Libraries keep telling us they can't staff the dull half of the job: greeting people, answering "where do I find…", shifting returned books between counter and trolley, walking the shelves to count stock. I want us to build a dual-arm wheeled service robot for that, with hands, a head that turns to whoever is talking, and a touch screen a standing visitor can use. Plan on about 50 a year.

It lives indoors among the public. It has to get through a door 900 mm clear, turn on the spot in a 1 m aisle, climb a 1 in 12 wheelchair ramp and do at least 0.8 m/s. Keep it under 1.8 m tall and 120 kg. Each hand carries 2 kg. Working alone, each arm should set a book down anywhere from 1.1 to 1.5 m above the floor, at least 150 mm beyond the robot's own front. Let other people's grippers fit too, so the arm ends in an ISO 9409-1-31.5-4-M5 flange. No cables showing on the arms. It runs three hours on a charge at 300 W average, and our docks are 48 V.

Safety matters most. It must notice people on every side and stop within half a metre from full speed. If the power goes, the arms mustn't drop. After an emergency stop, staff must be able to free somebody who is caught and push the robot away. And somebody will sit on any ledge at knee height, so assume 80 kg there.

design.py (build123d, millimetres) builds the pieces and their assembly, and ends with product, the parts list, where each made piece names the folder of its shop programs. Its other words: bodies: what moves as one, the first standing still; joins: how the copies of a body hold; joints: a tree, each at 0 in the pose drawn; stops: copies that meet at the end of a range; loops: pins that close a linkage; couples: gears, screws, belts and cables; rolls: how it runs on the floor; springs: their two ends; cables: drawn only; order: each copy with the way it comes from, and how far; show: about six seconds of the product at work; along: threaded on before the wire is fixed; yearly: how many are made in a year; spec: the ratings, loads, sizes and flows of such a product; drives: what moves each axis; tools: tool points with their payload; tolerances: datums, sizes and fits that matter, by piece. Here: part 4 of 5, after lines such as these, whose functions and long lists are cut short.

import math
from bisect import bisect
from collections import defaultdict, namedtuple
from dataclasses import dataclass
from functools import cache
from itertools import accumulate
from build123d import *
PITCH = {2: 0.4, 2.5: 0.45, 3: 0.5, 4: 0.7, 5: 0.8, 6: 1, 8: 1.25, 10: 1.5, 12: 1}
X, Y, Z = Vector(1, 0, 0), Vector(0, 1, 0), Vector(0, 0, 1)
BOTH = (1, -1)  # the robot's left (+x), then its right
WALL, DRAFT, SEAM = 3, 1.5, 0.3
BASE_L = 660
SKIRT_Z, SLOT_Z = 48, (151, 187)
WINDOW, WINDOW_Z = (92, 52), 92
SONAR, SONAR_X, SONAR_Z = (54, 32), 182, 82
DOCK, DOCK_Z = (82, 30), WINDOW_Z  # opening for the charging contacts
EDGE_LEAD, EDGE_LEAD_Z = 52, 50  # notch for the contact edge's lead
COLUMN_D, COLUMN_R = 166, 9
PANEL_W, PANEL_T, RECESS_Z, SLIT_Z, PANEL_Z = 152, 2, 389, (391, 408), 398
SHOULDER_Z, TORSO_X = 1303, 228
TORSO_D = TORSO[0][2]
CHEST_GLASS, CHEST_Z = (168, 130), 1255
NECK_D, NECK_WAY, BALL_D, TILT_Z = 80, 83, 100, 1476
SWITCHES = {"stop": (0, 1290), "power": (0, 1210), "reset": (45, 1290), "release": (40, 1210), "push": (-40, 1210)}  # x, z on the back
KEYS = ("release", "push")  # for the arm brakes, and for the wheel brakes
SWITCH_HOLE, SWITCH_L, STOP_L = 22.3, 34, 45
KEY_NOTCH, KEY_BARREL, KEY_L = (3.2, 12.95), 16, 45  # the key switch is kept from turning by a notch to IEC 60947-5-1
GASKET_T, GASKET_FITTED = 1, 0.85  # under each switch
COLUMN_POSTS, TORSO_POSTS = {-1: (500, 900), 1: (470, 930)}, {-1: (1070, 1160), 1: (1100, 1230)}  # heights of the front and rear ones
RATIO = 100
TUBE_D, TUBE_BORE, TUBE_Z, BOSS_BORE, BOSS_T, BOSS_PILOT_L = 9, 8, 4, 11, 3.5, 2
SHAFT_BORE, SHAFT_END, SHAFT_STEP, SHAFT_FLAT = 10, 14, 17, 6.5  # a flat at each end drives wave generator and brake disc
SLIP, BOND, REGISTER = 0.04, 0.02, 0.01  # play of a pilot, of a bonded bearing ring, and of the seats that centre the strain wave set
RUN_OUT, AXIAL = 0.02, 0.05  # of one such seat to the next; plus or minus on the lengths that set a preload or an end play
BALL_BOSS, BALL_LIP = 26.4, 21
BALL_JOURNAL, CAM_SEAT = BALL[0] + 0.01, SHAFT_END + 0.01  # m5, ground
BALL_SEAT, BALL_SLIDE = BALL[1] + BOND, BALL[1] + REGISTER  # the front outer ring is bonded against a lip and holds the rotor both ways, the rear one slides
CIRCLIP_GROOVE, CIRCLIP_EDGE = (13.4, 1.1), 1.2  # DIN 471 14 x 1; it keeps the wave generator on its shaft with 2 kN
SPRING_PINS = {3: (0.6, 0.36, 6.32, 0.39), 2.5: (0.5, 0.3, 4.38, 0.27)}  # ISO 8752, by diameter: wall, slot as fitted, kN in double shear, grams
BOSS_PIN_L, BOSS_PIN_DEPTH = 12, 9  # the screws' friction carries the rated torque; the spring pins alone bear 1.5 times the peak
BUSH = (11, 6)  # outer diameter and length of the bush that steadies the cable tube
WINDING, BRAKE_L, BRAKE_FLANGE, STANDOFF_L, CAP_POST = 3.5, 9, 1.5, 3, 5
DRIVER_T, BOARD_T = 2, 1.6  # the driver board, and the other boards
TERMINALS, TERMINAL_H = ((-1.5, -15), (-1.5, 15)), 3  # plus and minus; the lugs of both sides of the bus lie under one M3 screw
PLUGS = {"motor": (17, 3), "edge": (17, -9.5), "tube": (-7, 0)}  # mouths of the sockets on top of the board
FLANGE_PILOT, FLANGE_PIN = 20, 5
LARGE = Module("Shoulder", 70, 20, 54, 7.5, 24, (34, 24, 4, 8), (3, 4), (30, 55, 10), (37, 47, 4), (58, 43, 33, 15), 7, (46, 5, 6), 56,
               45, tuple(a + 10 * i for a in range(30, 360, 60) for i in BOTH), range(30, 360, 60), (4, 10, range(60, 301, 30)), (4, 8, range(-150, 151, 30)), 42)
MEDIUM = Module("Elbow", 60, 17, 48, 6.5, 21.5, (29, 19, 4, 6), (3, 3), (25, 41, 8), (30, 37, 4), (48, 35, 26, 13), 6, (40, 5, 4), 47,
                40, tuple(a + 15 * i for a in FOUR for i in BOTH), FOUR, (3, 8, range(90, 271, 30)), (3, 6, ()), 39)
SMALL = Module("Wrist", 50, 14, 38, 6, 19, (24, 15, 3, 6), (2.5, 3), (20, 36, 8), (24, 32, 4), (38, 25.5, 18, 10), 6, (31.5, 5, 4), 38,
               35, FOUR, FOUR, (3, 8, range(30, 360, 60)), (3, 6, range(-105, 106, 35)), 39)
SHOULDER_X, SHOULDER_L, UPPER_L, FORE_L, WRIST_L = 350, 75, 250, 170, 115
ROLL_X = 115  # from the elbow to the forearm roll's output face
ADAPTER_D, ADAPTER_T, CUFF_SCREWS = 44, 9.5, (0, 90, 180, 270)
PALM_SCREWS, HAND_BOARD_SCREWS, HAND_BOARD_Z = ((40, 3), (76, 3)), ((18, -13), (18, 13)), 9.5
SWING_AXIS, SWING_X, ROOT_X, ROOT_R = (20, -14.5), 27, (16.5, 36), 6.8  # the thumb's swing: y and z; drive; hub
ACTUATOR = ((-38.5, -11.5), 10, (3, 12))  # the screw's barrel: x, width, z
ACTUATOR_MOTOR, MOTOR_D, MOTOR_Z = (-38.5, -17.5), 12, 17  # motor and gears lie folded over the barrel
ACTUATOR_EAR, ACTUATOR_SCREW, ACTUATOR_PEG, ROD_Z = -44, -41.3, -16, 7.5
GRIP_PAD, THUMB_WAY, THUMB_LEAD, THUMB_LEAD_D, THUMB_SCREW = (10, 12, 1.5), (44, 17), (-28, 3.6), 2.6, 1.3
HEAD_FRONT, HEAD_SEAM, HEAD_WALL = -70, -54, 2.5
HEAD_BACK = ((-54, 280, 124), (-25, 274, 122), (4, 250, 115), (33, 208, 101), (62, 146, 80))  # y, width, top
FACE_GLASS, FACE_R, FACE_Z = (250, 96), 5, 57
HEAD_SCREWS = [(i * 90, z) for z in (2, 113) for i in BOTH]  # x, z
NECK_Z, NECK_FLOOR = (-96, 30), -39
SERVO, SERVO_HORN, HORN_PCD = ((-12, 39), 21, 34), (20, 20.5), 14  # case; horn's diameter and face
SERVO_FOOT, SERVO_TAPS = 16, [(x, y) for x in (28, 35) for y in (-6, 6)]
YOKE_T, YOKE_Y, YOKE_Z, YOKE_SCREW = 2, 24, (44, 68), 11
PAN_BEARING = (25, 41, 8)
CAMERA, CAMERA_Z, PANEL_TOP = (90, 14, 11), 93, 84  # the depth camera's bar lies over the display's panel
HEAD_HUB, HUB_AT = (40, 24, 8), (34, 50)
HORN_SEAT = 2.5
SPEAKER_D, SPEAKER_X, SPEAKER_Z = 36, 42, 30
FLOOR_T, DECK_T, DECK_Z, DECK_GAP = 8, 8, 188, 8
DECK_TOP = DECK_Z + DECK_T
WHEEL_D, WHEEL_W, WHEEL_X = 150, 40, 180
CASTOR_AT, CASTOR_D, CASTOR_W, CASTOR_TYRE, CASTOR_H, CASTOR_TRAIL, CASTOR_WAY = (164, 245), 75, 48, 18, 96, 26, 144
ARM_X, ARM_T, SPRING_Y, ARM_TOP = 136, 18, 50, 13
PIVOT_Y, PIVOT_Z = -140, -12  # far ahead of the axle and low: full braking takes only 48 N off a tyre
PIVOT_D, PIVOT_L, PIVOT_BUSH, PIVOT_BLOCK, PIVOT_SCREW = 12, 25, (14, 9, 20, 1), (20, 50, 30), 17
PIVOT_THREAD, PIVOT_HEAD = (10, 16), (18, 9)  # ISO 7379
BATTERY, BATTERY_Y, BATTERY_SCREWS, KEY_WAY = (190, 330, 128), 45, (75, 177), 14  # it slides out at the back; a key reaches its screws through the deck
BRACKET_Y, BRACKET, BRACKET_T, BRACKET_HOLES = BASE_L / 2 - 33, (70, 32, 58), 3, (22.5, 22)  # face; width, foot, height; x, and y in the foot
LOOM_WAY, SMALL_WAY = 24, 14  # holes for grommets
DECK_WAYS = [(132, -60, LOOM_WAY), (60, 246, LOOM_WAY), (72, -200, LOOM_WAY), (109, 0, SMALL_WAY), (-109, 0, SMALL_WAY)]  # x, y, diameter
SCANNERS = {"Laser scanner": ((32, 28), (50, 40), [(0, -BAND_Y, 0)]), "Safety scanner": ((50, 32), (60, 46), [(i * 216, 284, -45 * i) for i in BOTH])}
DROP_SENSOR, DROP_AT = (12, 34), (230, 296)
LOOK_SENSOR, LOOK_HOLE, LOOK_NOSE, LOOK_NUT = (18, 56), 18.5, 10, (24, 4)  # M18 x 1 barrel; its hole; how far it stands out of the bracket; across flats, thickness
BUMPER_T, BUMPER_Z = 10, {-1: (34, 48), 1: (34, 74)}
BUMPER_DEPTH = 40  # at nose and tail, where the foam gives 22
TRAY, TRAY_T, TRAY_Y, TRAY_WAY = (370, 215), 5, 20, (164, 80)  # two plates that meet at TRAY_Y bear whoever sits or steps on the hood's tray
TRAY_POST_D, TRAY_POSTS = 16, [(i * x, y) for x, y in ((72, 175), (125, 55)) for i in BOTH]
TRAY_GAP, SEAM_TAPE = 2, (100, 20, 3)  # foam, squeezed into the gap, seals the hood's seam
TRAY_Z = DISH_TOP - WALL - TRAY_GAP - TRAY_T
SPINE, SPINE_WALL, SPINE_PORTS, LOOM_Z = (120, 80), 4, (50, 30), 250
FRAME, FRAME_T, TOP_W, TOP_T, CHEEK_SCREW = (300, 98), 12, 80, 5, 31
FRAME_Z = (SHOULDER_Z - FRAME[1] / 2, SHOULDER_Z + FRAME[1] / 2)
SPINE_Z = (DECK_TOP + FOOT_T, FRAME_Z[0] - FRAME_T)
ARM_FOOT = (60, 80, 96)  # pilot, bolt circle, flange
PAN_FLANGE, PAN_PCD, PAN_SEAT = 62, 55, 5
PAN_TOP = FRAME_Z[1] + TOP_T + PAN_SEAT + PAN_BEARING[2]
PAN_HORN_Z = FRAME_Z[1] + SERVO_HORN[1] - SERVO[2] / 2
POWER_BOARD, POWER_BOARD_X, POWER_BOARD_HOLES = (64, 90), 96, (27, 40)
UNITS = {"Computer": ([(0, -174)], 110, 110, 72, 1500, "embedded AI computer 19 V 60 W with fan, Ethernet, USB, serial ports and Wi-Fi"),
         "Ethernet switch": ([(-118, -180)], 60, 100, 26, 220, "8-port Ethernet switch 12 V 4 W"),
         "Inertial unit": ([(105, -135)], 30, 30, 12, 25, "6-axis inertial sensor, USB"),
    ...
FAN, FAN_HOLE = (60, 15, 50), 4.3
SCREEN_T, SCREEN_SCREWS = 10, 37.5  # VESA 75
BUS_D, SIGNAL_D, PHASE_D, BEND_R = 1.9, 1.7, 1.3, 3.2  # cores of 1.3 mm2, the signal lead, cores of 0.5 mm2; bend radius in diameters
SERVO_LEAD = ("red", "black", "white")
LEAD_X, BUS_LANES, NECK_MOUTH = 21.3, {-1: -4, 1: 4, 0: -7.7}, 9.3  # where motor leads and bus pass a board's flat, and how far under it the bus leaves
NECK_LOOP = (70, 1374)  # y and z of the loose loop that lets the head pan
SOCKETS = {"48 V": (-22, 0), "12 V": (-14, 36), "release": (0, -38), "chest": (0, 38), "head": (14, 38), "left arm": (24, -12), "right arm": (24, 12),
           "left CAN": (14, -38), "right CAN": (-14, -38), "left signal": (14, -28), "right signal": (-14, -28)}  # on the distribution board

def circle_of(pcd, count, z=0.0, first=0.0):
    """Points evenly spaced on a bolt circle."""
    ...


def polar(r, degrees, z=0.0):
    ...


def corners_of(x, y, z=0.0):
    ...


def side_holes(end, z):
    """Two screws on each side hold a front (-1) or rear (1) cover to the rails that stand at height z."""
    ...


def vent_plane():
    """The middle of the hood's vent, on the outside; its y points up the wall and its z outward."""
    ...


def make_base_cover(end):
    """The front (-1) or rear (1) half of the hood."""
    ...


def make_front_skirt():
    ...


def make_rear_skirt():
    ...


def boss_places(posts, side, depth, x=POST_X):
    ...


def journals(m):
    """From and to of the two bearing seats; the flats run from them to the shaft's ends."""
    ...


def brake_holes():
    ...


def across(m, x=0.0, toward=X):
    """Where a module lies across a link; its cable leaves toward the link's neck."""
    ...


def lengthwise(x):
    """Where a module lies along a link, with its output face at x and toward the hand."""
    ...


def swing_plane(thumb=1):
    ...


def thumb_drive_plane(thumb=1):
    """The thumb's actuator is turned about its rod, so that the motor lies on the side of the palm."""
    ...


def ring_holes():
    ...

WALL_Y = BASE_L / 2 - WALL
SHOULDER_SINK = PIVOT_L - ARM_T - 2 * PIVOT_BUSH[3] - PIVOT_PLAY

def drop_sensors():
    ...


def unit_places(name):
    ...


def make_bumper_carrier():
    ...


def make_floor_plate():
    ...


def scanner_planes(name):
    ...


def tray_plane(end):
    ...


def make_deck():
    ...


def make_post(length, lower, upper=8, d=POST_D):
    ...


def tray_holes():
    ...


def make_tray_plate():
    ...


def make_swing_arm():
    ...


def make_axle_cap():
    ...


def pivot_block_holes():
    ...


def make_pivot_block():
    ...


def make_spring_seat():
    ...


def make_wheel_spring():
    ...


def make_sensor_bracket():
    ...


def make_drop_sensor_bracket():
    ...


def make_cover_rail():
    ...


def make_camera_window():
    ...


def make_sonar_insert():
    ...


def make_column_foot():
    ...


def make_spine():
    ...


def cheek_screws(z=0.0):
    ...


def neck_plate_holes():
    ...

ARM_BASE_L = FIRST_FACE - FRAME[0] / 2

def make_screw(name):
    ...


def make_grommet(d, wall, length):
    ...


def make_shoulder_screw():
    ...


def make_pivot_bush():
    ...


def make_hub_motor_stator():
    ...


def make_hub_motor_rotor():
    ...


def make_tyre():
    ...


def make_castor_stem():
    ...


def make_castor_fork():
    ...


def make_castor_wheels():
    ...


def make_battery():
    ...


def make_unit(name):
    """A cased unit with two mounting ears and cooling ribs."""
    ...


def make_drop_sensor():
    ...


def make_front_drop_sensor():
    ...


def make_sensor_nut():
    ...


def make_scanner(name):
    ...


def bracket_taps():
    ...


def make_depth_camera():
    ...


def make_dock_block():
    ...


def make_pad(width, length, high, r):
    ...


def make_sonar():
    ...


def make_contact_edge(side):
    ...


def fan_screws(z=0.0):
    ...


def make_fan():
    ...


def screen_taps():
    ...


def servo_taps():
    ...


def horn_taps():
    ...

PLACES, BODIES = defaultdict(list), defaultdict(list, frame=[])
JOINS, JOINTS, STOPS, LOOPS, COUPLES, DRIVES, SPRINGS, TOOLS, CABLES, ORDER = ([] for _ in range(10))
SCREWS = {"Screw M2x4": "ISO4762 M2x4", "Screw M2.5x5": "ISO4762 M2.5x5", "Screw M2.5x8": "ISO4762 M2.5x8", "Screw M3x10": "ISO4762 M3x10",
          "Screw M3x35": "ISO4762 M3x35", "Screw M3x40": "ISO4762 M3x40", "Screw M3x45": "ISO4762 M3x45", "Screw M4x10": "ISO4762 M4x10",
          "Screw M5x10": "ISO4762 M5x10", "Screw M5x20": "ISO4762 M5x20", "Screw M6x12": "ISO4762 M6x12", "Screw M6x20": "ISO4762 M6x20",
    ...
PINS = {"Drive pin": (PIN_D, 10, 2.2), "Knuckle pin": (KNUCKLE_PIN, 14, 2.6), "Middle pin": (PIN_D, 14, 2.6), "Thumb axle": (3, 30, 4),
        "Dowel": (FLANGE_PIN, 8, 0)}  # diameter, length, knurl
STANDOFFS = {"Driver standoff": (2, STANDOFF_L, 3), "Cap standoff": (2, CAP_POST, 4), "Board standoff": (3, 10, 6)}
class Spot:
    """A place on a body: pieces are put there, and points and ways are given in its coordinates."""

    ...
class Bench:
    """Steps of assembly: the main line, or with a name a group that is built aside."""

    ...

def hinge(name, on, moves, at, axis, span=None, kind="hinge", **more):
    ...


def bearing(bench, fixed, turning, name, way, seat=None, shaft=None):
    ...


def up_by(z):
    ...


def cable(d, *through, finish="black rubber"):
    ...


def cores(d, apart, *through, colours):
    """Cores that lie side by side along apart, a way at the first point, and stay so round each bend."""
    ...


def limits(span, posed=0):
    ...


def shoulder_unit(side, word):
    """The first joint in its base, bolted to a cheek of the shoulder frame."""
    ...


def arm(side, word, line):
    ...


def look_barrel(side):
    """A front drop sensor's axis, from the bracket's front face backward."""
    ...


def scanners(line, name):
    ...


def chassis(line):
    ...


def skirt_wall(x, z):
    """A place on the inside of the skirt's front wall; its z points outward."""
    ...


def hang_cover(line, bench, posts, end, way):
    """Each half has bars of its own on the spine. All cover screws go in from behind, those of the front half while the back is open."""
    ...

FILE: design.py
def base_covers(line, floor):
    for end, word in ENDS:
        bench = Bench(f"{word} skirt")
        skirt = bench.fit(FIXED, f"{word.title()} skirt")
        if end < 0:
            bench.fit(skirt_wall(0, WINDOW_Z) * up_by(-2), "Camera window", -Z, glue=skirt)
            for i in BOTH:
                insert = bench.fit(skirt_wall(i * SONAR_X, SONAR_Z), "Sonar insert", -Z, glue=skirt)
                bench.fit(skirt_wall(i * SONAR_X, SONAR_Z) * up_by(-2), "Sonar", -Z, glue=insert)
        line.mount(bench, end * Y, 360)
        line.sink(FIXED, "Button screw M4x8", side_holes(end, SKIRT_Z))
        line.fit(FIXED, f"{word.title()} bumper", end * Y, 360, glue=floor if end < 0 else skirt)
    scanners(line, "Safety scanner")
    for end, _ in ENDS[::-1]:
        plate = line.fit(FIXED * tray_plane(end), "Tray plate", Y, 360)
        line.sink(FIXED * tray_plane(end), "Sunk screw M4x12", tray_holes())
    for i in BOTH:
        line.fit(FIXED * Pos(i * (TRAY[0] + TRAY_WAY[0]) / 4, 0, TRAY_Z + TRAY_T), "Seam tape", Z, 20, glue=plate)
    line.fit(FIXED, "Base cover", -Y, 360)
    bench, vent = Bench("rear base cover"), FIXED * vent_plane()
    bench.fit(FIXED, "Rear base cover")
    bench.fit(vent * up_by(-WALL), "Fan", -Z, 250)
    bench.drive(vent, "Button screw M4x25", fan_screws())
    bench.drive(vent, "Lock nut M4", fan_screws(-WALL - FAN[1]), -Z)
    line.mount(bench, Y, 360)
    line.sink(FIXED, "Button screw M4x8", side_holes(-1, DECK_TOP) + side_holes(1, DECK_TOP))
    for end, word in ENDS:
        bench = Bench(f"{word} column cover")
        cover = bench.fit(FIXED, f"{word.title()} column cover")
        JOINS.extend([boss, cover, "glue"] for boss in bench.drive(FIXED, f"{word.title()} column boss", boss_places(COLUMN_POSTS, end, COLUMN_D / 2 - WALL), -end * Y, 150))
        if end < 0:
            bench.fit(FIXED * up_by(PANEL_Z) * Plane.XZ.offset(COLUMN_D / 2), "Column panel", glue=cover)
        hang_cover(line, bench, COLUMN_POSTS, end, end * Y + Z * 0.1)

def torso(line):
    line.fit(FIXED * up_by(SPINE_Z[1]), "Shoulder plate")
    line.drive(FIXED, "Screw M8x30", corners_of(*SPINE_PORTS, FRAME_Z[0]))
    line.drive(POWER, "Board standoff", corners_of(*POWER_BOARD_HOLES, -STANDOFFS["Board standoff"][1]))
    line.fit(POWER, "Distribution board")
    line.drive(POWER, "Button screw M3x6", corners_of(*POWER_BOARD_HOLES, BOARD_T))
    for side, word in SIDES:
        line.mount(shoulder_unit(side, word), Z)
    line.drive(FIXED, "Screw M6x20", cheek_screws(SPINE_Z[1]), -Z)

    bench, top = Bench("neck drive"), FRAME_Z[1] + TOP_T
    bench.fit(FIXED * up_by(FRAME_Z[1]), "Neck plate")
    servo = [PAN_SERVO.put("Neck servo"), PAN_SERVO.on("neck").put("Neck servo horn")]
    bench.step(servo, -Z, 50)
    bench.sink(FIXED * up_by(FRAME_Z[1]), "Sunk screw M3x8", [h for h in neck_plate_holes() if h.sink])
    seat = bench.fit(FIXED * up_by(top), "Pan bearing housing")
    bench.drive(FIXED, "Screw M3x10", circle_of(PAN_PCD, 4, top + PAN_SEAT, 45))
    bearing(bench, FIXED * up_by(top + PAN_SEAT), Spot("neck") * up_by(top + PAN_SEAT), "Pan bearing", Z, seat=seat)
    line.mount(bench, Z)
    line.drive(FIXED, "Screw M6x20", cheek_screws(top))
    hinge("head pan", "frame", "neck", Z * (PAN_TOP - PAN_BEARING[2] / 2), Z, limits(80))
    DRIVES.append({"joint": "head pan", "by": servo, **RATINGS["Neck"]})

    for side in BOTH:
        collar = FIXED * Plane((side * (TORSO_X + SEAM), 0, SHOULDER_Z), side * Y, side * X)
        line.fit(collar, "Shoulder ring")
        line.sink(collar, "Sunk screw M3x8", ring_holes())
    for end, word in ENDS:
        bench, wall = Bench(f"{word} torso"), end * (TORSO_D - WALL)
        shell = bench.fit(FIXED, f"{word.title()} torso shell")
        JOINS.extend([boss, shell, "glue"] for boss in bench.drive(FIXED, f"{word.title()} torso boss", boss_places(TORSO_POSTS, end, TORSO_D - WALL), -end * Y, 150))
        if end < 0:
            screen = FIXED * Plane((0, wall, CHEST_Z), X, Y)
            for i in BOTH:
                bench.fit(screen * Pos(i * SCREEN_SCREWS, 0, 0), "Screen clamp", Z, 170, glue=shell)
            bench.fit(screen, "Chest screen", -Z)
            bench.drive(screen, "Screw M3x10", corners_of(SCREEN_SCREWS, SCREEN_SCREWS, SCREEN_T + 5))
        else:
            panel = {name: FIXED * Plane((x, TORSO_D, z), -X, Y) for name, (x, z) in SWITCHES.items()}
            for name, piece in (("stop", "Emergency stop button"), ("power", "Power switch"), ("reset", "Push button"), ("release", "Key switch"), ("push", "Key switch")):
                bench.fit(panel[name], "Panel gasket", Z, 60)
                bench.fit(panel[name] * up_by(GASKET_FITTED), piece, Z, 60)
            bench.drive(FIXED, "Panel nut", [(x, wall, z) for x, z in SWITCHES.values()], -Y, 120)
            for name in KEYS:
                bench.fit(panel[name] * up_by(GASKET_FITTED), "Key switch contacts", -Z)
        hang_cover(line, bench, TORSO_POSTS, end, end * Y)


def head(line):
    line.fit(NECK, "Neck", glue="Pan bearing inner ring-1")
    line.drive(Spot("neck"), "Screw M2.5x5", circle_of(HORN_PCD, 4, PAN_HORN_Z + HORN_SEAT), Z, 170)
    bench, tilt = Bench("tilt drive"), NECK * Plane((0, 0, 0), -Z, X)
    servo = [tilt.put("Neck servo"), tilt.on("head").put("Neck servo horn")]
    bench.step(servo, Z, 0)
    bench.fit(HEAD, "Head yoke")
    for i in BOTH:
        bench.drive(HEAD, "Screw M2.5x5", [(i * (SERVO_HORN[1] + YOKE_T), 0, j * HORN_PCD / 2) for j in BOTH], i * X)
    line.mount(bench, Z)
    line.drive(NECK, "Tapping screw 2.9x9.5", [(0, j * SERVO_FOOT, NECK_FLOOR + 3) for j in BOTH], Z, 130)
    bench = Bench("head shell")
    shell = bench.fit(HEAD, "Head shell")
    bench.fit(HEAD * Pos(SPEAKER_X, HEAD_BACK[-1][0] - HEAD_WALL, SPEAKER_Z) * Plane.XZ, "Speaker", glue=shell)
    line.mount(bench, Z)
    line.drive(HEAD, "Tapping screw 4.2x19", [(i * YOKE_SCREW, YOKE_Y - YOKE_T, sum(YOKE_Z) / 2) for i in BOTH], -Y, 120)
    bench, face = Bench("face"), HEAD * Plane((0, HEAD_FRONT, FACE_Z), X, Y)
    bezel = bench.fit(HEAD, "Head bezel")
    display = bench.fit(face, "Head display", -Z, glue=bezel)
    bench.fit(face * Pos(0, FACE_Z - CAMERA_Z, 2), "Head camera and microphones", glue=display)
    bench.fit(face * Pos(HUB_AT[0], FACE_Z - HUB_AT[1], 9), "Head hub", glue=display)
    line.mount(bench, -Y)
    line.drive(HEAD, "Tapping screw 2.9x9.5", [(x, HEAD_SEAM + 2.5, z) for x, z in HEAD_SCREWS], Y, 140)
    hinge("head tilt", "neck", "head", Z * TILT_Z, X, limits(20))
    DRIVES.append({"joint": "head tilt", "by": servo, **RATINGS["Neck"]})


SIDES, ENDS, FINGERS = ((1, "left"), (-1, "right")), ((-1, "front"), (1, "rear")), ("index finger", "middle finger", "ring finger", "little finger")
RATINGS = {"Shoulder": {"rated": 50, "peak": 100, "speed": 120}, "Elbow": {"rated": 25, "peak": 54, "speed": 150},
           "Wrist": {"rated": 8, "peak": 24, "speed": 180}, "Neck": {"rated": 2, "peak": 3, "speed": 60}}
FIXED, NECK, HEAD = Spot("frame"), Spot("neck") * up_by(TILT_Z), Spot("head") * up_by(TILT_Z)
POWER = FIXED * Pos(POWER_BOARD_X, 0, FRAME_Z[0] + STANDOFFS["Board standoff"][1])
PAN_SERVO = FIXED * Plane((0, 0, FRAME_Z[1] - SERVO[2] / 2), -Y, Z)


# ---------------------------------------------------------------- cables


def bent(d, *stops):
    """A cable's way in straight runs with bends between them; a stop is a point on the frame, or (spot, point)."""
    stops = [(Spot(s[0].body), s[0].point(s[1])) if isinstance(s, tuple) and len(s) == 2 else (FIXED, Vector(s)) for s in stops]
    ways = [(b - a).normalized() for (_, a), (_, b) in zip(stops, stops[1:])]
    through = [(*stops[0], ways[0])]
    for (spot, p), into, out in zip(stops[1:], ways, ways[1:]):
        lead = BEND_R * d * math.tan(math.radians(into.get_angle(out) / 2))
        through += [(spot, p - into * lead, into), (spot, p + out * lead, out)]
    return [*through, (*stops[-1], ways[-1])]


def run(d, *stops, finish="black rubber"):
    cable(d, *bent(d, *stops), finish=finish)


def leads(d, *stops, colours=("red", "black")):
    """A run of cores of diameter d: plus and minus, unless other colours are given."""
    through = bent(2 * d, *stops)
    cores(d, Plane((0, 0, 0), z_dir=through[0][2]).x_dir, *through, colours=colours)


def board_top(m, case):
    return case * up_by(m.board_z + DRIVER_T)


def motor_leads(m, case):
    """Three phases leave the winding sideways, come up outside the brake and go, with the brake's two cores, round the board's flat into one plug."""
    board, (mouth, middle), brake_top = board_top(m, case), PLUGS["motor"], -DRIVER_T - STANDOFF_L
    for k, colour in enumerate(("yellow", "green", "blue"), -1):
        y = middle - 3 + 2 * k
        notch = ((m.motor[0] / 2 - 2, m.stack_end + 2), (m.lead_r, m.stack_end + 2), (m.lead_r, m.brake_z + BRAKE_FLANGE))
        run(PHASE_D, *((case, (x, k * PHASE_D, z)) for x, z in notch), *((board, (x, y, 1)) for x in (m.lead_r, mouth)), finish=f"{colour} plastic")
    for y in (middle + 3, middle + 5):
        rim = math.sqrt((m.brake_d / 2) ** 2 - y * y)
        coil = [(LEAD_X, y, brake_top)] if rim > LEAD_X else [(x, y, brake_top - 2) for x in (rim, LEAD_X)]
        run(0.9, *((board, p) for p in (*coil, (LEAD_X, y, 1), (mouth, y, 1))), finish="brown plastic")


def bus_end(j, plug):
    """Where a strand of the bus ends on a driver board; j is -1 for plus, 1 for minus and 0 for the signal lead."""
    return Vector(0, TERMINALS[j > 0][1] - 1.8 * j, TERMINAL_H + BUS_D / 2) if j else Vector(*PLUGS[plug], SIGNAL_D)


def by_tube(j, m, case, output):
    """Stops from a board down its joint's tube, in which the three strands wind round each other as the joint turns."""
    board, end, lay = board_top(m, case), bus_end(j, "tube"), output.way(Y)
    twist = math.degrees(math.atan2(-lay.dot(case.way(X)), lay.dot(case.way(Y))))
    wound = [(case if k < 3 else case.on(output.body), polar(j * BUS_D, 90 + twist * k / 4, (m.board_z - 10) * (1 - k / 4) + TUBE_Z * k / 4)) for k in range(5)]
    return [(board, end), (board, (0, j * BUS_D, end.Z)), *wound]


def by_edge(j, m, case):
    """Stops from a board over its flat and down to the mouth of the link's neck."""
    board, end, x, y = board_top(m, case), bus_end(j, "edge"), m.d / 2 - 2.7, BUS_LANES[j]
    return [(board, end), (board, (x, y, end.Z + 0.8 * abs(j))), (board, (x, y, -NECK_MOUTH))]


def to_roll_joint(j, m, cross, roll):
    board, end = board_top(SMALL, roll), bus_end(j, "edge")
    x = m.board_z + DRIVER_T - m.face - NECK_MOUTH - (4 if j else 6)
    return [*by_edge(j, m, cross), (board, (x, BUS_LANES[j] if j else end.Y, end.Z + 0.8 * abs(j))), (board, end)]


def arm_cables(side, word, cases, links):
    """The bus is two loose cores of fine strands in PTFE and a thin signal lead, all with their lugs and plugs on, which pass the tubes.
    Silicone holds them in each board's grommet, so that their twist does not reach the terminals."""
    (shoulder, upper, _, yoke, _, tool), thumb, first = links, -side, board_top(LARGE, cases[0])
    for j, d, colour in ((-1, BUS_D, "red"), (1, BUS_D, "black"), (0, SIGNAL_D, "grey")):
        along = lambda link, *points, way=1: [(link, (x, way * j * BUS_D, z)) for x, z in points]
        end = bus_end(j, "edge")
        inlet = [(12 + 5 * j, 4 * j, 40), (14, 5 * j, end.Z + 0.8)] if j else [(end.X + 1, end.Y, 30), (end.X + 7, end.Y, end.Z)]
        plug = to_board(f"{word} arm" if j else f"{word} signal", SHOULDER_Z - (3 * j * side if j else 9), 2.5 * j)
        for stops in ([*plug[::-1], *((first, p) for p in (*inlet, end))],
                      [*by_tube(j, LARGE, cases[0], shoulder * lengthwise(-SHOULDER_L) * Rot(0, 0, 180)), *along(shoulder, (-62, 0), (-52, 24 if j else 30), way=-1),
                       *by_edge(j, LARGE, cases[1])[::-1]],
                      [*by_tube(j, LARGE, cases[1], upper), *along(upper, (0, -52), (42, -47), (125, -10), (212, -45), (UPPER_L, -48)),
                       *by_tube(j, MEDIUM, cases[2], upper)[::-1]],
                      to_roll_joint(j, MEDIUM, *cases[2:4]),
                      [*by_tube(j, SMALL, cases[3], yoke), *along(yoke, (-49, 0), (-40, -37), (-27, -45.5), (0, -48)), *by_tube(j, SMALL, cases[4], yoke)[::-1]],
                      to_roll_joint(j, SMALL, *cases[4:]),
                      [*by_tube(j, SMALL, cases[5], tool), *along(tool, (2, 0), (11, 3), (20, 3), (20, HAND_BOARD_Z))]):
            run(d, *stops, finish=f"{colour} plastic")
    swing, ball = tool * swing_plane(thumb), tool.on(f"{word} thumb base") * thumb_drive_plane(thumb)
    rear, top = ACTUATOR_MOTOR[0], HAND_BOARD_Z + BOARD_T + 0.4
    loop = ((0, MOTOR_Z + 2), (4, MOTOR_Z + 2), (4, top - SWING_AXIS[1]), (0, top - SWING_AXIS[1]))
    cores(0.7, tool.way(X), *bent(0.7, *((swing, (rear - x, 0, z)) for x, z in loop)), colours=SERVO_LEAD)
    (x, y), (lead_x, lead_z) = THUMB_WAY, THUMB_LEAD
    leads(0.7, *((tool, (u, thumb * y, z)) for u, z in ((x - 8, top - 1), (x, top - 1), (x, SWING_AXIS[1] + ROD_Z - lead_z))), (ball, (lead_x, thumb * 15, lead_z)),
          (ball, (lead_x, thumb * ACTUATOR[1] / 2, lead_z)), colours=SERVO_LEAD)


def sockets(name, k=0):
    """The plugs on top of a unit on the deck, by their x and y on it."""
    return lambda x, y: unit_places(name)[k] + Vector(x, y, UNITS[name][3])


def scanner_sockets(name, on):
    return lambda x, y: on.from_local_coords((x, y, SCANNERS[name][1][1]))


def to_board(name, top, dx=0):
    """Stops from the height top down to a plug on the distribution board."""
    plug = POWER.point((*SOCKETS[name], BOARD_T + 8)) + X * dx
    return [(plug.X, plug.Y, top), plug]


def over(z, a, *rest):
    """Stops of a run that rises from a, crosses at height z by way of (x, y) points, and drops onto its last point."""
    return [a, *((*tuple(p)[:2], z) for p in (a, *rest)), rest[-1]]


def under(z, stops, *rest):
    """Stops that go on from a way in the deck, and cross below it at height z."""
    return stops[:-1] + over(z, stops[-1], *rest)[1:]


def riser(z, a, lane, top):
    """Stops from a socket through the spine's front or rear hole and up to the height top; lane is x and y in the spine, and z in the hole."""
    x, y, dz = lane
    return [*over(z, a, (x, math.copysign(96, y) - 2 * y, LOOM_Z + dz)), (x, y, LOOM_Z + dz), (x, y, top)]


def to_switch(name, top, dx=0, dz=0):
    """Stops from the height top, over the shoulder plate's edge, to a switch in the back."""
    x, z = SWITCHES[name]
    y = TORSO_D + GASKET_FITTED - {"stop": STOP_L, **dict.fromkeys(KEYS, KEY_L)}.get(name, SWITCH_L)
    return [(x + dx, y - 12, top)] * (top != z) + [(x + dx, y - 12, z + dz), (x + dx, y, z + dz)]


def to_neck(x, top):
    return [(x, NECK_LOOP[0], top), (x, *NECK_LOOP), *((NECK, (x, 28, z)) for z in (NECK_LOOP[1] - TILT_Z, NECK_FLOOR + 22))]


def looms():
    (battery_way, rear_way, front_way, *motor_ways), face = (Vector(x, y, 125) for x, y, _ in DECK_WAYS), HEAD_FRONT + 9
    data, stop = ({"finish": f"{colour} plastic"} for colour in ("grey", "yellow"))
    main_fuses, drive_fuses, logic_fuses = (sockets("Fuse block", k) for k in range(3))
    first, second = (sockets("Contactor", k) for k in range(2))
    computer, switch, relay, wheels, chopper, diode = map(sockets, ("Computer", "Ethernet switch", "Safety relay", "Wheel driver", "Brake chopper", "Charge diode"))
    logic, control, neck = (sockets(f"{name} converter") for name in ("Logic", "Control", "Neck"))

    # Battery and drives
    leads(4, (BATTERY[0] / 2 + 8, battery_way.Y, 150), *over(252, battery_way + Z * 25, main_fuses(14, 18)))
    leads(2.5, *over(252, diode(0, 15), rear_way + Y * 5), (0, BRACKET_Y + 12, rear_way.Z), (0, BRACKET_Y + 12, DOCK_Z + DOCK[1] / 2 - 1))
    leads(2.5, *over(260, diode(10, -15), (155, 200), (155, -180), main_fuses(16, 4)))
    leads(4, *over(324, main_fuses(-14, 18), (85, 75), first(12, -8)))
    leads(4, *over(278, first(-12, -8), second(-12, 8)))
    leads(4, *over(278, second(12, 8), chopper(-15, 44)))
    leads(2, *over(268, first(0, 0), second(0, -14)))
    leads(2, *over(268, second(0, 14), sockets("Discharge resistor")(0, 0)))
    leads(4, *over(268, chopper(15, 30), drive_fuses(-12, 16)))
    leads(3, *over(300, drive_fuses(-12, 2), wheels(20, 0)))
    leads(1.5, *over(304, drive_fuses(12, 16), neck(10, 8)))
    leads(3.5, *riser(304, drive_fuses(-12, -16), (0, 4, -5), 1302), *to_board("48 V", 1302))
    leads(1.5, *riser(276, neck(-12, -8), (-7, 9.5, 1), FRAME_Z[1] - SERVO[2]))
    leads(0.9, (8, -SERVO[0][0], 1335), *to_neck(8, 1335), (NECK, (8, SERVO[1] / 2, NECK_FLOOR + 22)), colours=SERVO_LEAD)
    for (side, word), way, z in zip(SIDES, motor_ways, (304, 252)):
        axle = Spot(f"{word} wheel arm") * up_by(WHEEL_D / 2)
        run(5, *over(z, wheels(side * 15, -45), (70, 62) if side > 0 else (-106, 85), way)[:-1], (axle, (way.X, 0, 0)), (axle, (side * (WHEEL_X - 14), 0, 0)))

    # Power switch and brake release
    leads(1, (rear_way.X - 6, BATTERY_Y + BATTERY[1] / 2, 160), *riser(316, rear_way - X * 6 + Z * 35, (2, 19, 6), 1270), *to_switch("power", 1270))
    reserve = sockets("Reserve battery")
    leads(1, *over(332, main_fuses(-16, 4), (75, 0), (70, 60), reserve(15, 0)))
    leads(1, *over(332, reserve(33, -5), relay(0, -24)))
    leads(1, *riser(294, relay(3, -43), (6, 19, 6), 1262), *to_switch("release", 1262, -10, 15))
    leads(1, *to_switch("release", 1245, -7, 12)[::-1], *to_switch("release", 1245, 7, 12))
    leads(1, *to_board("release", 1326)[::-1], *to_switch("release", 1326, 12, -15))
    leads(1, *to_board("release", 1320, -5)[::-1], *to_switch("release", 1320, -14, -15))
    leads(1, *to_switch("release", 1175, 8, 3)[::-1], *to_switch("push", 1175, 9, 3))
    leads(1, *riser(272, wheels(28, -30), (-2, 19, 6), 1264), *to_switch("push", 1264, 13, -15))

    # Logic supplies
    leads(2, *over(244, main_fuses(16, -16), logic(0, -22)))
    leads(1.5, *over(318, main_fuses(0, 18), (95, -140), (-85, -50), control(12, -10)))
    leads(2, *over(288, logic(-18, 0), computer(45, 0)))
    leads(2, *over(308, logic(18, -8), logic_fuses(-14, -6)))
    leads(1.5, *over(256, logic_fuses(14, 0), switch(-22, 0)))
    fan = vent_plane().from_local_coords((FAN[0] / 2, 16, -WALL - FAN[1] + 3))
    leads(1, *over(fan.Z, logic_fuses(0, 18), fan - Y * 40)[:-1], fan)
    leads(2, *riser(308, logic_fuses(14, 18), (5, -5, -4.5), 1288), *to_board("12 V", 1288))
    leads(1.5, *over(288, control(12, 10), relay(-15, 0)))
    leads(1.5, *over(244, control(12, 20), wheels(-24, 12)))
    for k, ((side, word), feed, link, bus, top) in enumerate(zip(SIDES, (288, 256), (276, 268), (288, 292), (1285, 1290))):
        controller = sockets("Arm controller", k)
        leads(1.5, *over(feed, control(6 * side - 6, -10), *[(150, 90)] * (side > 0), controller(0, 55)))
        run(3, *over(312, relay(4 * side - 6, -8), (side * 140, 92), controller(-16 * side, 24)), **stop)
        run(4, *over(link, switch(12 * side, 42), controller(0, -58)), **data)
        run(3, *riser(bus, controller(-20 * side, -45), (4 + 2 * side, -12, 0), top), *to_board(f"{word} CAN", top), **data)

    # Safety circuit
    for x, z in ((-2, 280), (2, 280)):
        run(2.5, *riser(z, relay(3 * x - 8, -40), (x, 12, 2), SWITCHES["stop"][1]), *to_switch("stop", SWITCHES["stop"][1], 2 * x), **stop)
    leads(1, *riser(280, relay(8, -40), (6, 12, 2), 1276), (20, 30, 1276), *to_switch("reset", SWITCHES["reset"][1]), colours=("yellow", "black"))
    run(3, *over(276, relay(-15, -18), first(12, 8)), **stop)
    run(3, *over(276, relay(-15, 36), second(12, -8)), **stop)
    run(3, *over(304, relay(-15, 14), wheels(20, 14)), **stop)
    run(3, *over(280, relay(16, -30), (75, 0), computer(48, 48)), **stop)
    run(3, *over(354, relay(-5, 25), (-90, 70), (-95, -60), sockets("Slope sensor")(10, 0)), **stop)
    front, left, right = (scanner_sockets(name, on) for name in SCANNERS for on in scanner_planes(name))
    run(4, *over(284, relay(4, -14), (80, 0), front(12, 15)), **stop)
    run(4, *over(300, relay(4, 38), (60, 222), left(12, -15)), **stop)
    run(4, *over(288, relay(-5, 40), (0, 232), right(12, -15)), **stop)
    run(4, *over(276, switch(-10, -30), front(-12, 15)), **data)
    run(4, *over(340, switch(-20, 30), (-92, 70), (80, 170), left(-12, -15)), **data)
    run(4, *over(284, switch(-10, 30), (-160, 100), (-170, 215), right(-12, -15)), **data)
    for end, way, edge in zip(BOTH, (rear_way - Y * 4, front_way + Y * 6), (288, 292)):
        run(2, *over(edge, relay(16, 12 + 26 * end), *[(85, 0), (85, -165)] * (end < 0), way), *((EDGE_LEAD, end * BRACKET_Y, z) for z in (110, EDGE_LEAD_Z)),
            (EDGE_LEAD, end * (BASE_L / 2 + 1) - 1, SKIRT_Z + 1), **stop)
    for at, side, safe, feed, echo in zip(drop_sensors(), BOTH, (288, 296), (292, 276), (280, 280)):
        sonar, way = Vector(side * SONAR_X, 10 - WALL_Y, SONAR_Z + 13), front_way + X * (3 * side)
        run(3, *under(130, over(safe, relay(16, 18 + 6 * side), rear_way + Vector(3.5 + 2.5 * side, -1)), (side * 110, 285), at + Z * DROP_SENSOR[1]), **stop)
        leads(1, *under(138, over(feed, logic_fuses(7 * side, 4 * side - 18), way - Y * 2), (side * 110, -285), sonar + X * (8 * side)))
        run(2, *under(142, over(echo, computer(42 + 4 * side, -48), way - Y * 6), (side * 100, -290), sonar - X * (8 * side)), **data)
        run(2, *under(134, over(346 + 2 * side, relay(8, 3 * side - 6), (88, 0), (88, -165), way + Vector(2 * side, 6)), (side * 105, -287), sonar), **stop)
        plug, behind = (look_barrel(side).point(Z * (LOOK_SENSOR[1] - LOOK_NOSE + k)) for k in (0, 12))
        run(3, *over(332 + 4 * side, relay(16, 3 * side - 6), (95, 0), (95, -190), behind), plug, **stop)

    # Data
    run(4, *over(284, computer(-45, -8), switch(20, -2)), **data)
    run(4, *over(244, switch(0, 42), (-145, -50), wheels(-28, -30)), **data)
    run(2, *over(276, computer(48, 34), sockets("Inertial unit")(0, 0)), **data)
    run(3, *over(280, computer(45, -24), front_way + Y * 2), (25, -BRACKET_Y - 12, front_way.Z), (25, -BRACKET_Y - 12, WINDOW_Z + 12.5), **data)
    run(2, *riser(296, computer(-24, 48), (-4, -18, 5), FRAME_Z[1] - SERVO[2]), **data)

    # Chest and head
    screen = SCREEN_T + WALL - TORSO_D
    run(4, *riser(288, computer(0, 48), (0, -5, -4.5), 1296), (26, -12, 1296), (8, -60, 1296), (8, screen, 1296), **data)
    run(3, *riser(288, computer(-46, 48), (-6, -12, 0), 1270), (-20, screen, 1270), **data)
    leads(1.5, *to_board("chest", 1314)[::-1], (60, -60, 1314), (60, screen, 1314))
    leads(1.5, *to_board("head", 1332)[::-1], (20, 55, 1328), *to_neck(3.5, 1328), (HEAD, (3.5, 8, 42)), (HEAD, (3.5, face, 40)))
    run(4, *riser(284, computer(-36, 48), (-5, -5, -4.5), 1268), (-22, 10, 1282), (-16, 40, 1288), *to_neck(-7, 1320), (HEAD, (-7, 8, 42)), (HEAD, (-7, face, 40)), **data)
    hub, camera = Vector(HUB_AT[0], face + HEAD_HUB[2], HUB_AT[1]), Vector(HUB_AT[0], HEAD_FRONT + 2 + CAMERA[2], CAMERA_Z)
    run(3, *riser(288, computer(-12, 48), (-2, -12, 0), 1304), (-18, 4, 1315), *to_neck(-2, 1322), *((HEAD, p) for p in ((-2, 8, 48), (-2, -20, 48), hub - X * 12)), **data)
    run(2, *((HEAD, p) for p in (hub + Z * 6, hub + Z * 6 + Y * 10, camera + Y * 14, camera)), **data)
    leads(1, (HEAD, hub + X * 10), (HEAD, hub + X * 10 + Y * 60), (HEAD, (SPEAKER_X, HEAD_BACK[-1][0] - HEAD_WALL - 9, SPEAKER_Z + 6)))


def lay_out():
    line = Bench()
    base_covers(line, chassis(line))
    torso(line)
    head(line)
    for side, word in SIDES:
        arm(side, word, line)
    looms()


def copies(piece, shape):
    return [place * shape for place in PLACES[piece]]


def made(name, material, finish):
    entry = {"folder": name.lower().replace(" ", "_"), "material": material, "finish": finish}
    return {name: entry}


def bought(name, what, finish, grams, material=None, threads=()):
    return {name: {"bought": what, "finish": finish, "grams": grams, **({"material": material} if material else {}), **({"threads": threads} if threads else {})}}


def thread(male, d, z0, z1, pitch=None):
    return {"male": male, "d": d, "pitch": pitch or PITCH[d], "from": [0, 0, z0], "to": [0, 0, z1]}


def taps(holes):
    return [{"male": False, "d": h.d, "pitch": PITCH[h.d], "from": Vector(h.at), "to": Vector(h.at) + h.along * h.depth} for h in holes]


ALUMINIUM, STEEL, WHITE = "aluminium 6061-T6", "mild steel S235", "white paint"


def module_pieces(m, gear, motor, brake, constant, grams):
    """gear, motor and brake are their lasting torques in N m."""
    n, spec = m.name, lambda sizes: " x ".join(map(str, sizes))
    reducer = f"strain wave reducer, high-torque hollow short cup set {m.size}, {RATIO} to 1, {gear} N m, bore {SHAFT_END} with flat"
    frameless = f"frameless torque motor {m.motor[0]} x {m.motor[3]}, bore {m.motor[2]}, {motor} N m, {constant} N m/A, 48 V"
    roller, holding = f"crossed roller bearing {spec(m.roller)}, split outer ring", f"spring-applied brake {brake} N m, 48 V, bore {SHAFT_END} with flat, {m.brake_d} x {BRAKE_L}"
    return (made(f"{n} output flange", "steel C45", "nickel") | made(f"{n} rotor shaft", "steel C45", "blackened steel")
            | made(f"{n} bearing cap", ALUMINIUM, "aluminium") | made(f"{n} bearing housing", ALUMINIUM, "aluminium")
            | made(f"{n} motor housing", ALUMINIUM, "aluminium") | made(f"{n} end shield", ALUMINIUM, "aluminium")
            | made(f"{n} cable tube", "stainless steel 304", "stainless steel")
            | made(f"{n} joint cap", "PA12", WHITE if m is LARGE else "#d6d2d3 paint") | made(f"{n} pad lid", "PA12", WHITE)
            | bought(f"{n} circular spline", reducer, "grey steel", grams[0], "cast iron") | bought(f"{n} flexspline", reducer, "bright steel", grams[1], "alloy steel")
            | bought(f"{n} wave generator", reducer, "bright steel", grams[2], "bearing steel")
            | bought(f"{n} motor stator", frameless, "copper", grams[3], "laminated silicon steel") | bought(f"{n} motor rotor", frameless, "nickel", grams[4], "steel")
            | bought(f"{n} crossed roller bearing outer ring", roller, "bright steel", grams[5], "bearing steel")
            | bought(f"{n} crossed roller bearing inner ring", roller, "bright steel", grams[6], "bearing steel")
            | bought(f"{n} brake", holding, "blackened steel", grams[7], "steel", taps(brake_holes())) | bought(f"{n} brake disc", holding, "grey steel", grams[8], "steel")
            | bought(f"{n} lip seal", f"shaft seal {spec(m.seal)}, NBR", "black rubber", 3, "rubber NBR"))


def at_size(d, z, *_):
    return polar(d / 2, 195, z)


def toleranced(datums, fits=(), faces=(), more=()):
    """Fits are (point, band) of diameters; faces are points on the planes that set an end play or a clamping gap."""
    return {"general": "ISO 2768-mK", "datums": datums,
            "features": [*more, *({"at": p, "size": band} for p, band in fits), *({"at": p, "place": AXIAL} for p in faces)]}


def turned_tolerances(datums, fits=(), faces=(), more=()):
    """The same for a turned piece, with each point as diameter and z."""
    return toleranced([at_size(*p) for p in datums], [(at_size(*fit), fit[2]) for fit in fits], [at_size(*p) for p in faces], more)


def module_tolerances(m):
    """Each piece that centres the strain wave set has a face, a datum seat and a seat that runs true to it: diameter, z and band.
    The bearing cap's gap stays within 0.22 to 0.5, and the wave washer's room within 0.35 to 0.9."""
    stator, outside, ((a, b), (c, d)), m5, G6 = m.motor[0] + SLIP, m.d - SLIP, journals(m), [-0.003, 0.005], [-0.013, 0]
    seats = {"output flange": ((m.roller[0] + 2, m.roller_z), (m.roller[0] - BOND, m.roller_end - 2, "h6"), (BOSS_BORE - REGISTER, m.roller_end + 1, "h6")),
             "bearing housing": ((m.roller[1] - 2, m.roller_end), (m.roller[1], m.roller_end - 2, "H6"), (m.pilot, m.spline_z + 0.5, "H6")),
             "motor housing": ((BALL_LIP + 1.5, m.spline_end + 1.5), (m.pilot, m.spline_end, "H6"), (BALL_SEAT, m.spline_end + 4, G6)),
             "end shield": ((stator + 2, m.shield_z), (stator - REGISTER, m.shield_z - 0.3, "h6"), (BALL_SLIDE, m.stack_end + 3, "H6")),
             "rotor shaft": ((SHAFT_STEP - 1, b), (BALL_JOURNAL, b - 2, m5), (CAM_SEAT, a - 2, m5))}
    fits = {"output flange": [(outside, 0.8, "h7"), (FLANGE_PILOT, 1.5, "H7"), (m.seal[0], m.flange_t + 2, "h9"), (TUBE_D, m.roller_z, "H8")],
            "bearing housing": [(outside, m.roller_end, "h7")], "motor housing": [(outside, m.stack_z, "h7"), (stator, m.stack_end, "H6")],
            "rotor shaft": [(BALL_JOURNAL, c + 2, m5), (m.motor[2] - SLIP, m.stack_z + 2, "h7"), (SHAFT_END - SLIP, d + 2, "h7"), (BUSH[0], d + 2, "H7")]}
    faces = {"output flange": [(m.roller[0] - 1.2, m.roller_end)], "bearing housing": [(m.d - 1.5, m.housing_z), (m.d - 1.5, m.spline_z + 1.5)],
             "motor housing": [(m.d - 1.5, m.spline_end - 1), (m.d - 1.5, m.shield_z)], "end shield": [(BALL_LIP + 1.5, m.stack_end + 6)],
             "rotor shaft": [(SHAFT_STEP - 1, c), (CAM_SEAT + 0.3, a), (CIRCLIP_GROOVE[0] + 0.3, m.cam_z - CIRCLIP_GROOVE[1])]}
    recess = (m.roller[1], m.roller_z + 0.5, "H7")
    listed = {"bearing cap": turned_tolerances([(m.roller[1] - 2, m.roller_z), recess], [recess, (m.seal[1], m.cap_z, "H8")], [(m.d, m.cap_end)])}
    for piece, (face, datum, seat) in seats.items():
        true = [{"at": at_size(*datum), "size": datum[2], "ra": 0.8}, {"at": at_size(*seat), "size": seat[2], "position": RUN_OUT, "ra": 0.8}]
        listed[piece] = turned_tolerances([face, datum], fits.get(piece, ()), faces[piece], true)
    return {f"{m.name} {piece}": entry for piece, entry in listed.items()}


def link_tolerances():
    """Every module seat and flange socket is bored to H7; the first of a link, with the face that it stops on, is its datum."""
    seat = lambda m, on: [on.from_local_coords(at_size(*p)) for p in ((m.d + 1.5, m.cap_end), (m.d, m.cap_end + 1))]
    socket = lambda m, on: [on.from_local_coords(at_size(*p)) for p in ((m.d - 2, 0), (m.d, m.socket - 1))]
    links = {"Arm base": [seat(LARGE, Plane.XY)], "Shoulder link": [seat(LARGE, across(LARGE, 0, -X)), socket(LARGE, lengthwise(-SHOULDER_L))],
             "Upper arm": [socket(LARGE, across(LARGE)), socket(MEDIUM, across(MEDIUM, UPPER_L))],
             "Forearm": [seat(MEDIUM, across(MEDIUM)), seat(SMALL, lengthwise(ROLL_X))],
             "Wrist yoke": [socket(SMALL, across(SMALL)), socket(SMALL, lengthwise(ROLL_X - FORE_L))],
             "Wrist link": [seat(SMALL, across(SMALL)), seat(SMALL, lengthwise(WRIST_L))]}
    pilots = {"Arm base": [(at_size(ARM_FOOT[0] - SLIP, ARM_BASE_L + 2), "h7")]}
    return {name: toleranced(bores[0], [(p, "H7") for _, p in bores] + pilots.get(name, [])) for name, bores in links.items()}


def frame_tolerances():
    """The wheel arm's pivot keeps 0.2 of end play at least."""
    eye, mouth = Vector(PIVOT_Y, PIVOT_Z + PIVOT_BUSH[0] / 2), Vector(pivot_block_holes()[0].at) + Y * (PIVOT_D / 2)
    bore, sink = eye + Z * (ARM_T / 2), mouth - X * (SHOULDER_SINK / 2)
    pilots = {"Shoulder cheek": ((ARM_FOOT[0] + 6, 0), (ARM_FOOT[0], FRAME_T / 2, "H7")), "Hand adapter": ((ADAPTER_D - 3, 0), (FLANGE_PILOT - SLIP, 1, "h7")),
              "Pan bearing housing": ((PAN_FLANGE - 2, 0), (PAN_BEARING[1] + SLIP, PAN_SEAT + 2, "H7"))}
    return {"Swing arm": toleranced([eye + Y * 2, bore], [(bore, "H7")], [eye + Y * 2 + Z * ARM_T]),
            "Pivot block": toleranced([mouth + Y * 2, sink], [(sink, "H7")], [mouth - Y * 0.5 - X * SHOULDER_SINK]),
            **{name: turned_tolerances([face, pilot], [pilot]) for name, (face, pilot) in pilots.items()}}

def piece_list():
    hub, castor = "hub motor 150 x 40, 48 V, 8 N m, with encoder and 8 N m holding brake", "twin-wheel castor 75 x 48, M10 x 15, 75 kg"
    servo, pan = "serial bus servo 51 x 21 x 41, 12 V, 2 N m, with encoder", "crossed roller bearing 25 x 41 x 8, sealed"
    actuator, dock = "micro linear servo actuator 12 V, 70 N, stroke 11, motor beside its self-locking screw, one-wire bus", "two-pole charging contact block 60 V 20 A"
    bumper = f"self-adhesive foam safety bumper with contact strip, made to outline, {BUMPER_DEPTH} deep at the end and {BUMPER_T} at the sides"
    key = "key switch for a 22 hole in a 3 mm panel, sprung back to the middle from both sides, two NO contacts 48 V 3 A"
    entries = [
        module_pieces(LARGE, 52, 0.75, 0.8, 0.23, (100, 42, 85, 190, 62, 72, 48, 130, 12)),
        module_pieces(MEDIUM, 31, 0.4, 0.4, 0.18, (58, 30, 55, 115, 38, 27, 20, 88, 12)),
        module_pieces(SMALL, 10, 0.125, 0.2, 0.12, (30, 19, 30, 66, 17, 23, 17, 48, 8)),
        *(made(n, "ABS", WHITE) for n in ("Base cover", "Rear base cover", "Front skirt", "Rear skirt", "Front torso shell", "Rear torso shell")),
        *(made(n, "ABS", "#e8e6e7 paint") for n in ("Front column cover", "Rear column cover", "Column panel")),
        *(made(n, "aluminium A356", WHITE) for n in ("Shoulder link", "Upper arm", "Forearm", "Wrist yoke", "Wrist link")),
        *(made(n, "PA12", WHITE) for n in ("Head bezel", "Head shell", "Neck")),
        *(made(f"{word} {n}", "PA12", "white plastic") for word in ("Left", "Right") for n in ("palm", "palm cover", "thumb base")),
        *(made(n, "PA12", "white plastic") for n in ("Thumb cover", "Finger frame", "Finger proximal phalanx", "Finger distal phalanx")),
        *(made(n, "ABS", "white plastic") for n in ("Front torso boss", "Rear torso boss", "Front column boss", "Rear column boss", "Screen clamp")),
        *(made(n, STEEL, "black paint") for n in ("Floor plate", "Deck", "Sensor bracket", "Drop sensor bracket")),
        *(made(n, STEEL, "zinc steel") for n in ("Frame post", "Castor post", "Swing arm", "Axle cap", "Pivot block", "Cover rail")),
        *(made(n, ALUMINIUM, "aluminium") for n in ("Column foot", "Shoulder plate", "Shoulder cheek", "Neck plate", "Pan bearing housing", "Cover bar",
                                                    "Rear cover bar", "Hand adapter", "Spring seat", "Bumper carrier", "Tray plate", "Tray post")),
        made("Arm base", ALUMINIUM, WHITE), made("Spine", "aluminium 6063-T6", "aluminium"), made("Head yoke", "aluminium 5052-H32", "aluminium"),
        made("Shoulder ring", "PA12", "#ff7040 paint"), made("Sonar insert", "PA12", "#787878 paint"), made("Camera window", "PC", "#484848 plastic"),
        made("Finger link", "stainless steel 304", "stainless steel"), made("Finger pad", "rubber", "light grey rubber"),
        made("Wheel spring", "spring steel", "blackened steel"), made("Driver board", "FR4", "green"), made("Distribution board", "FR4", "green"),
        {name: {"bought": what, **({} if "4762" in what else {"finish": "zinc steel"})} for name, what in SCREWS.items()},
        *(bought(name, f"hinge pin {d} x {length}, knurled at one end", "stainless steel", round(0.006 * d * d * length, 1), "stainless steel")
          if knurl else {name: {"bought": f"ISO2338 {d}x{length}"}} for name, (d, length, knurl) in PINS.items()),
        *(bought(f"{word} grommet", f"cable grommet for a hole of {d}", "black rubber", d / 16, "rubber EPDM") for word, d in (("Large", LOOM_WAY), ("Small", SMALL_WAY), ("Joint", TUBE_BORE))),
        bought("Panel gasket", "flat gasket 22 x 26 x 1", "black rubber", 0.2, "rubber NBR"),
        {f"Rotor bearing {race} ring": {"bought": "BEARING 6802"} for race in ("outer", "inner")},
        *(bought(name, f"male-female hexagon standoff M{m} x {length} + {stud}, brass", "brass", round(0.022 * m * m * length, 1), "brass",
                 [thread(True, m, 0, -stud), thread(False, m, length, max(length - 9, 0.3))]) for name, (m, length, stud) in STANDOFFS.items()),
        *(bought(name, unit[5], "dark grey paint", unit[4]) for name, unit in UNITS.items()),
        bought("Wave washer", "wave spring washer for bearing 6802, 20 x 23.6, 1.2 free", "blackened steel", 0.3, "spring steel"),
        {"Shaft circlip": {"bought": "shaft circlip DIN 471 14 x 1, groove 13.4 x 1.1", "finish": "blackened steel", "grams": 0.65, "material": "spring steel", "flexible": True}},
        {f"Flexspline spring pin {d}": {"bought": f"slotted spring pin ISO 8752 {d} x {BOSS_PIN_L}, heavy duty, {shear} kN", "finish": "oiled spring steel", "grams": grams,
                                        "material": "spring steel", "flexible": True} for d, (_, _, shear, grams) in SPRING_PINS.items()},
        bought("Tube bush", "wrapped bush 9 x 11 x 6, PTFE lined", "bronze", 1, "bronze"),
        bought("Motor encoder ring", "magnetic nonius encoder disc 28.6, 32 and 31 pole pairs, on a steel hub, bore 14", "dark grey plastic", 8, "steel"),
        bought("Output encoder ring", "two-pole magnetic encoder ring 13.5, bore 9", "dark grey plastic", 1.5, "steel"),
        bought("Hub motor stator", hub, "steel", 1500, "steel"), bought("Hub motor rotor", hub, "black paint", 1000, "aluminium"),
        bought("Tyre", hub, "black rubber", 280, "polyurethane"),
        bought("Castor stem", castor, "zinc steel", 80, "steel", [thread(True, 10, 0, 15)]), bought("Castor fork", castor, "black paint", 150, "zinc"),
        bought("Castor wheels", castor, "black plastic", 170, "pa6"),
        bought("Pivot screw", "shoulder screw 12 x 25, M10, ISO 7379, 12.9", "blackened steel", 48, "alloy steel", [thread(True, PIVOT_THREAD[0], -PIVOT_L, -PIVOT_L - PIVOT_THREAD[1])]),
        bought("Pivot bush", "flanged composite bush 12 x 14 x 9", "bronze", 4, "bronze"),
        bought("Battery", "lithium iron phosphate battery 48 V 25 Ah with protection board, thermistor and remote switch input", "blue plastic", 12000),
        bought("Laser scanner", "navigation laser scanner 24 V 3 W, field and fault outputs, switched fields to 2 m, range data by Ethernet", "black plastic", 170),
        bought("Safety scanner", "safety laser scanner 60 x 60 x 86, 270 degrees, 24 V 4 W, two safe outputs, switched fields to 4 m, range data by Ethernet", "black plastic", 250),
        bought("Front drop sensor", "time-of-flight laser distance switch M18 x 1, 1.5 m, 24 V", "stainless steel", 70, None, [thread(True, LOOK_SENSOR[0], 0, 40, 1)]),
        bought("Sensor nut", "hexagon sensor nut M18 x 1", "nickel", 8, "brass", [thread(False, LOOK_SENSOR[0], 0, LOOK_NUT[1], 1)]),
        bought("Drop sensor", "photoelectric sensor M12 x 1 with background suppression, 24 V", "stainless steel", 25, None, [thread(True, DROP_SENSOR[0], 0, -FLOOR_T)]),
        bought("Depth camera", "depth camera 90 x 25 x 25, USB", "dark grey paint", 72, None, taps(bracket_taps())),
        bought("Charging contact block", dock, "black plastic", 90, "pa6", taps(bracket_taps())),
        bought("Sonar", "ultrasonic range sensor 12 V, serial and switching outputs", "black plastic", 18), bought("Fan", "fan 60 x 15, 12 V 2 W", "black plastic", 40, "PBT"),
        bought("Front bumper", f"{bumper}, 14 high", "#404040 rubber", 150, "foam"), bought("Rear bumper", f"{bumper}, 40 high", "#404040 rubber", 400, "foam"),
        bought("Seam tape", "closed-cell EPDM foam tape 20 x 3, self-adhesive", "black rubber", 1, "foam"),
        bought("Chest screen", "8 inch touch display with cover glass, 12 V 5 W, video and USB", "#141414 plastic", 330, None, taps(screen_taps())),
        bought("Head display", "bar display 250 x 96 with cover glass, 12 V 5 W", "#141414 plastic", 300),
        bought("Head camera and microphones", "stereo depth and colour camera bar 90 x 14 with two microphones, USB", "#141414 plastic", 30),
        bought("Head hub", "USB hub with sound card and 3 W amplifier, self-adhesive", "black plastic", 15), bought("Speaker", "speaker 36 mm, 4 ohm 3 W", "black plastic", 16),
        bought("Neck servo", servo, "black plastic", 62, None, taps(servo_taps())), bought("Neck servo horn", servo, "aluminium", 8, "aluminium", taps(horn_taps())),
        bought("Pan bearing outer ring", pan, "bright steel", 24, "bearing steel"), bought("Pan bearing inner ring", pan, "bright steel", 18, "bearing steel"),
        bought("Emergency stop button", "one-piece emergency stop button, mushroom 40, panel hole 22, two NC contacts 24 V 2 A", "red plastic", 56, "pa6", [thread(True, 22, 0, -13, 1.5)]),
        bought("Power switch", "latching push switch 22 mm, 48 V 3 A", "stainless steel", 30, None, [thread(True, 22, 0, -13, 1.5)]),
        bought("Push button", "momentary push button 22 mm, 48 V 3 A", "stainless steel", 30, None, [thread(True, 22, 0, -13, 1.5)]),
        bought("Key switch", key, "black plastic", 36, "pa6", [thread(True, 22, -3.4, -KEY_BARREL, 1.5)]), bought("Key switch contacts", key, "grey plastic", 31, "pa6"),
        bought("Panel nut", "fixing ring M22 x 1.5", "grey plastic", 4, "pa6", [thread(False, 22, 0, 6, 1.5)]),
        bought("Finger actuator", actuator, "black plastic", 19), bought("Finger actuator rod", actuator, "stainless steel", 2, "stainless steel"),
        bought("Hand controller", "six-channel actuator controller board, 48 V to 12 V 2 A, CAN with terminator, release input", "green plastic", 5)]
    return {name: entry for group in entries for name, entry in group.items()}


def both_arms(moves):
    return {f"{word} {joint}": value for _, word in SIDES for joint, value in moves.items()}


def grasp(bend, swing):
    return both_arms({**dict.fromkeys(FINGERS, bend), "thumb": bend / 2, "thumb swing": swing})


lay_out()

if __name__ == "__main__":
    assembly = Compound(children=[
        *copies("Floor plate", make_floor_plate()),  # Floor plate
        *copies("Frame post", make_post(DECK_Z - SKIRT_Z, 8)),  # Frame post
        *copies("Button screw M8x20", make_screw("ISO7380 M8x20")),  # Button screw M8x20
        *copies("Swing arm", make_swing_arm()),  # Swing arm
        *copies("Pivot bush", make_pivot_bush()),  # Pivot bush
        *copies("Pivot block", make_pivot_block()),  # Pivot block
        *copies("Pivot screw", make_shoulder_screw()),  # Pivot screw
        *copies("Hub motor stator", make_hub_motor_stator()),  # Hub motor stator
        *copies("Hub motor rotor", make_hub_motor_rotor()),  # Hub motor rotor
        *copies("Tyre", make_tyre()),  # Tyre
        *copies("Axle cap", make_axle_cap()),  # Axle cap
        *copies("Spring seat", make_spring_seat()),  # Spring seat
        *copies("Screw M6x12", make_screw("ISO4762 M6x12")),  # Screw M6x12
        *copies("Screw M6x20", make_screw("ISO4762 M6x20")),  # Screw M6x20
        *copies("Wheel spring", make_wheel_spring()),  # Wheel spring
        *copies("Battery", make_battery()),  # Battery
        *copies("Sensor bracket", make_sensor_bracket()),  # Sensor bracket
        *copies("Depth camera", make_depth_camera()),  # Depth camera
        *copies("Button screw M3x6", make_screw("ISO7380 M3x6")),  # Button screw M3x6
        *copies("Button screw M4x8", make_screw("ISO7380 M4x8")),  # Button screw M4x8
        *copies("Charging contact block", make_dock_block()),  # Charging contact block
        *copies("Deck", make_deck()),  # Deck
        *copies("Large grommet", make_grommet(LOOM_WAY, 1.5, DECK_T)),  # Large grommet
        *copies("Small grommet", make_grommet(SMALL_WAY, 1.5, DECK_T)),  # Small grommet
        *copies("Castor post", make_post(DECK_Z - CASTOR_H, 10)),  # Castor post
        *copies("Castor stem", make_castor_stem()),  # Castor stem
        *copies("Castor fork", make_castor_fork()),  # Castor fork
        *copies("Castor wheels", make_castor_wheels()),  # Castor wheels
        *copies("Computer", make_unit("Computer")),  # Computer
        *copies("Ethernet switch", make_unit("Ethernet switch")),  # Ethernet switch
        *copies("Inertial unit", make_unit("Inertial unit")),  # Inertial unit
        *copies("Fuse block", make_unit("Fuse block")),  # Fuse block
        *copies("Arm controller", make_unit("Arm controller")),  # Arm controller
        *copies("Wheel driver", make_unit("Wheel driver")),  # Wheel driver
        *copies("Brake chopper", make_unit("Brake chopper")),  # Brake chopper
        *copies("Control converter", make_unit("Control converter")),  # Control converter
        *copies("Neck converter", make_unit("Neck converter")),  # Neck converter
        *copies("Logic converter", make_unit("Logic converter")),  # Logic converter
        *copies("Safety relay", make_unit("Safety relay")),  # Safety relay
        *copies("Charge diode", make_unit("Charge diode")),  # Charge diode
        *copies("Contactor", make_unit("Contactor")),  # Contactor
        *copies("Discharge resistor", make_unit("Discharge resistor")),  # Discharge resistor
        *copies("Reserve battery", make_unit("Reserve battery")),  # Reserve battery
        *copies("Slope sensor", make_unit("Slope sensor")),  # Slope sensor
        *copies("Spine", make_spine()),  # Spine
        *copies("Column foot", make_column_foot()),  # Column foot
        *copies("Screw M8x30", make_screw("ISO4762 M8x30")),  # Screw M8x30
        *copies("Front skirt", make_front_skirt()),  # Front skirt
        *copies("Cover rail", make_cover_rail()),  # Cover rail
        *copies("Camera window", make_camera_window()),  # Camera window
        *copies("Sonar insert", make_sonar_insert()),  # Sonar insert
        *copies("Sonar", make_sonar()),  # Sonar
        *copies("Tapping screw 4.2x19", make_screw("TAPPING 4.2x19")),  # Tapping screw 4.2x19
        *copies("Front bumper", make_contact_edge(-1)),  # Front bumper
        *copies("Rear skirt", make_rear_skirt()),  # Rear skirt
        *copies("Rear bumper", make_contact_edge(1)),  # Rear bumper
        *copies("Bumper carrier", make_bumper_carrier()),  # Bumper carrier
        *copies("Sunk screw M4x12", make_screw("ISO10642 M4x12")),  # Sunk screw M4x12
        *copies("Laser scanner", make_scanner("Laser scanner")),  # Laser scanner
        *copies("Safety scanner", make_scanner("Safety scanner")),  # Safety scanner
        *copies("Front drop sensor", make_front_drop_sensor()),  # Front drop sensor
        *copies("Sensor nut", make_sensor_nut()),  # Sensor nut
        *copies("Drop sensor bracket", make_drop_sensor_bracket()),  # Drop sensor bracket
        *copies("Tray post", make_post(TRAY_Z - DECK_TOP, 6, 4, TRAY_POST_D)),  # Tray post
        *copies("Tray plate", make_tray_plate()),  # Tray plate
        *copies("Seam tape", make_pad(*SEAM_TAPE, 0)),  # Seam tape
        *copies("Drop sensor", make_drop_sensor()),  # Drop sensor
        *copies("Base cover", make_base_cover(-1)),  # Base cover
        *copies("Rear base cover", make_base_cover(1)),  # Rear base cover
        *copies("Fan", make_fan()),  # Fan
        *copies("Button screw M4x25", make_screw("ISO7380 M4x25")),  # Button screw M4x25
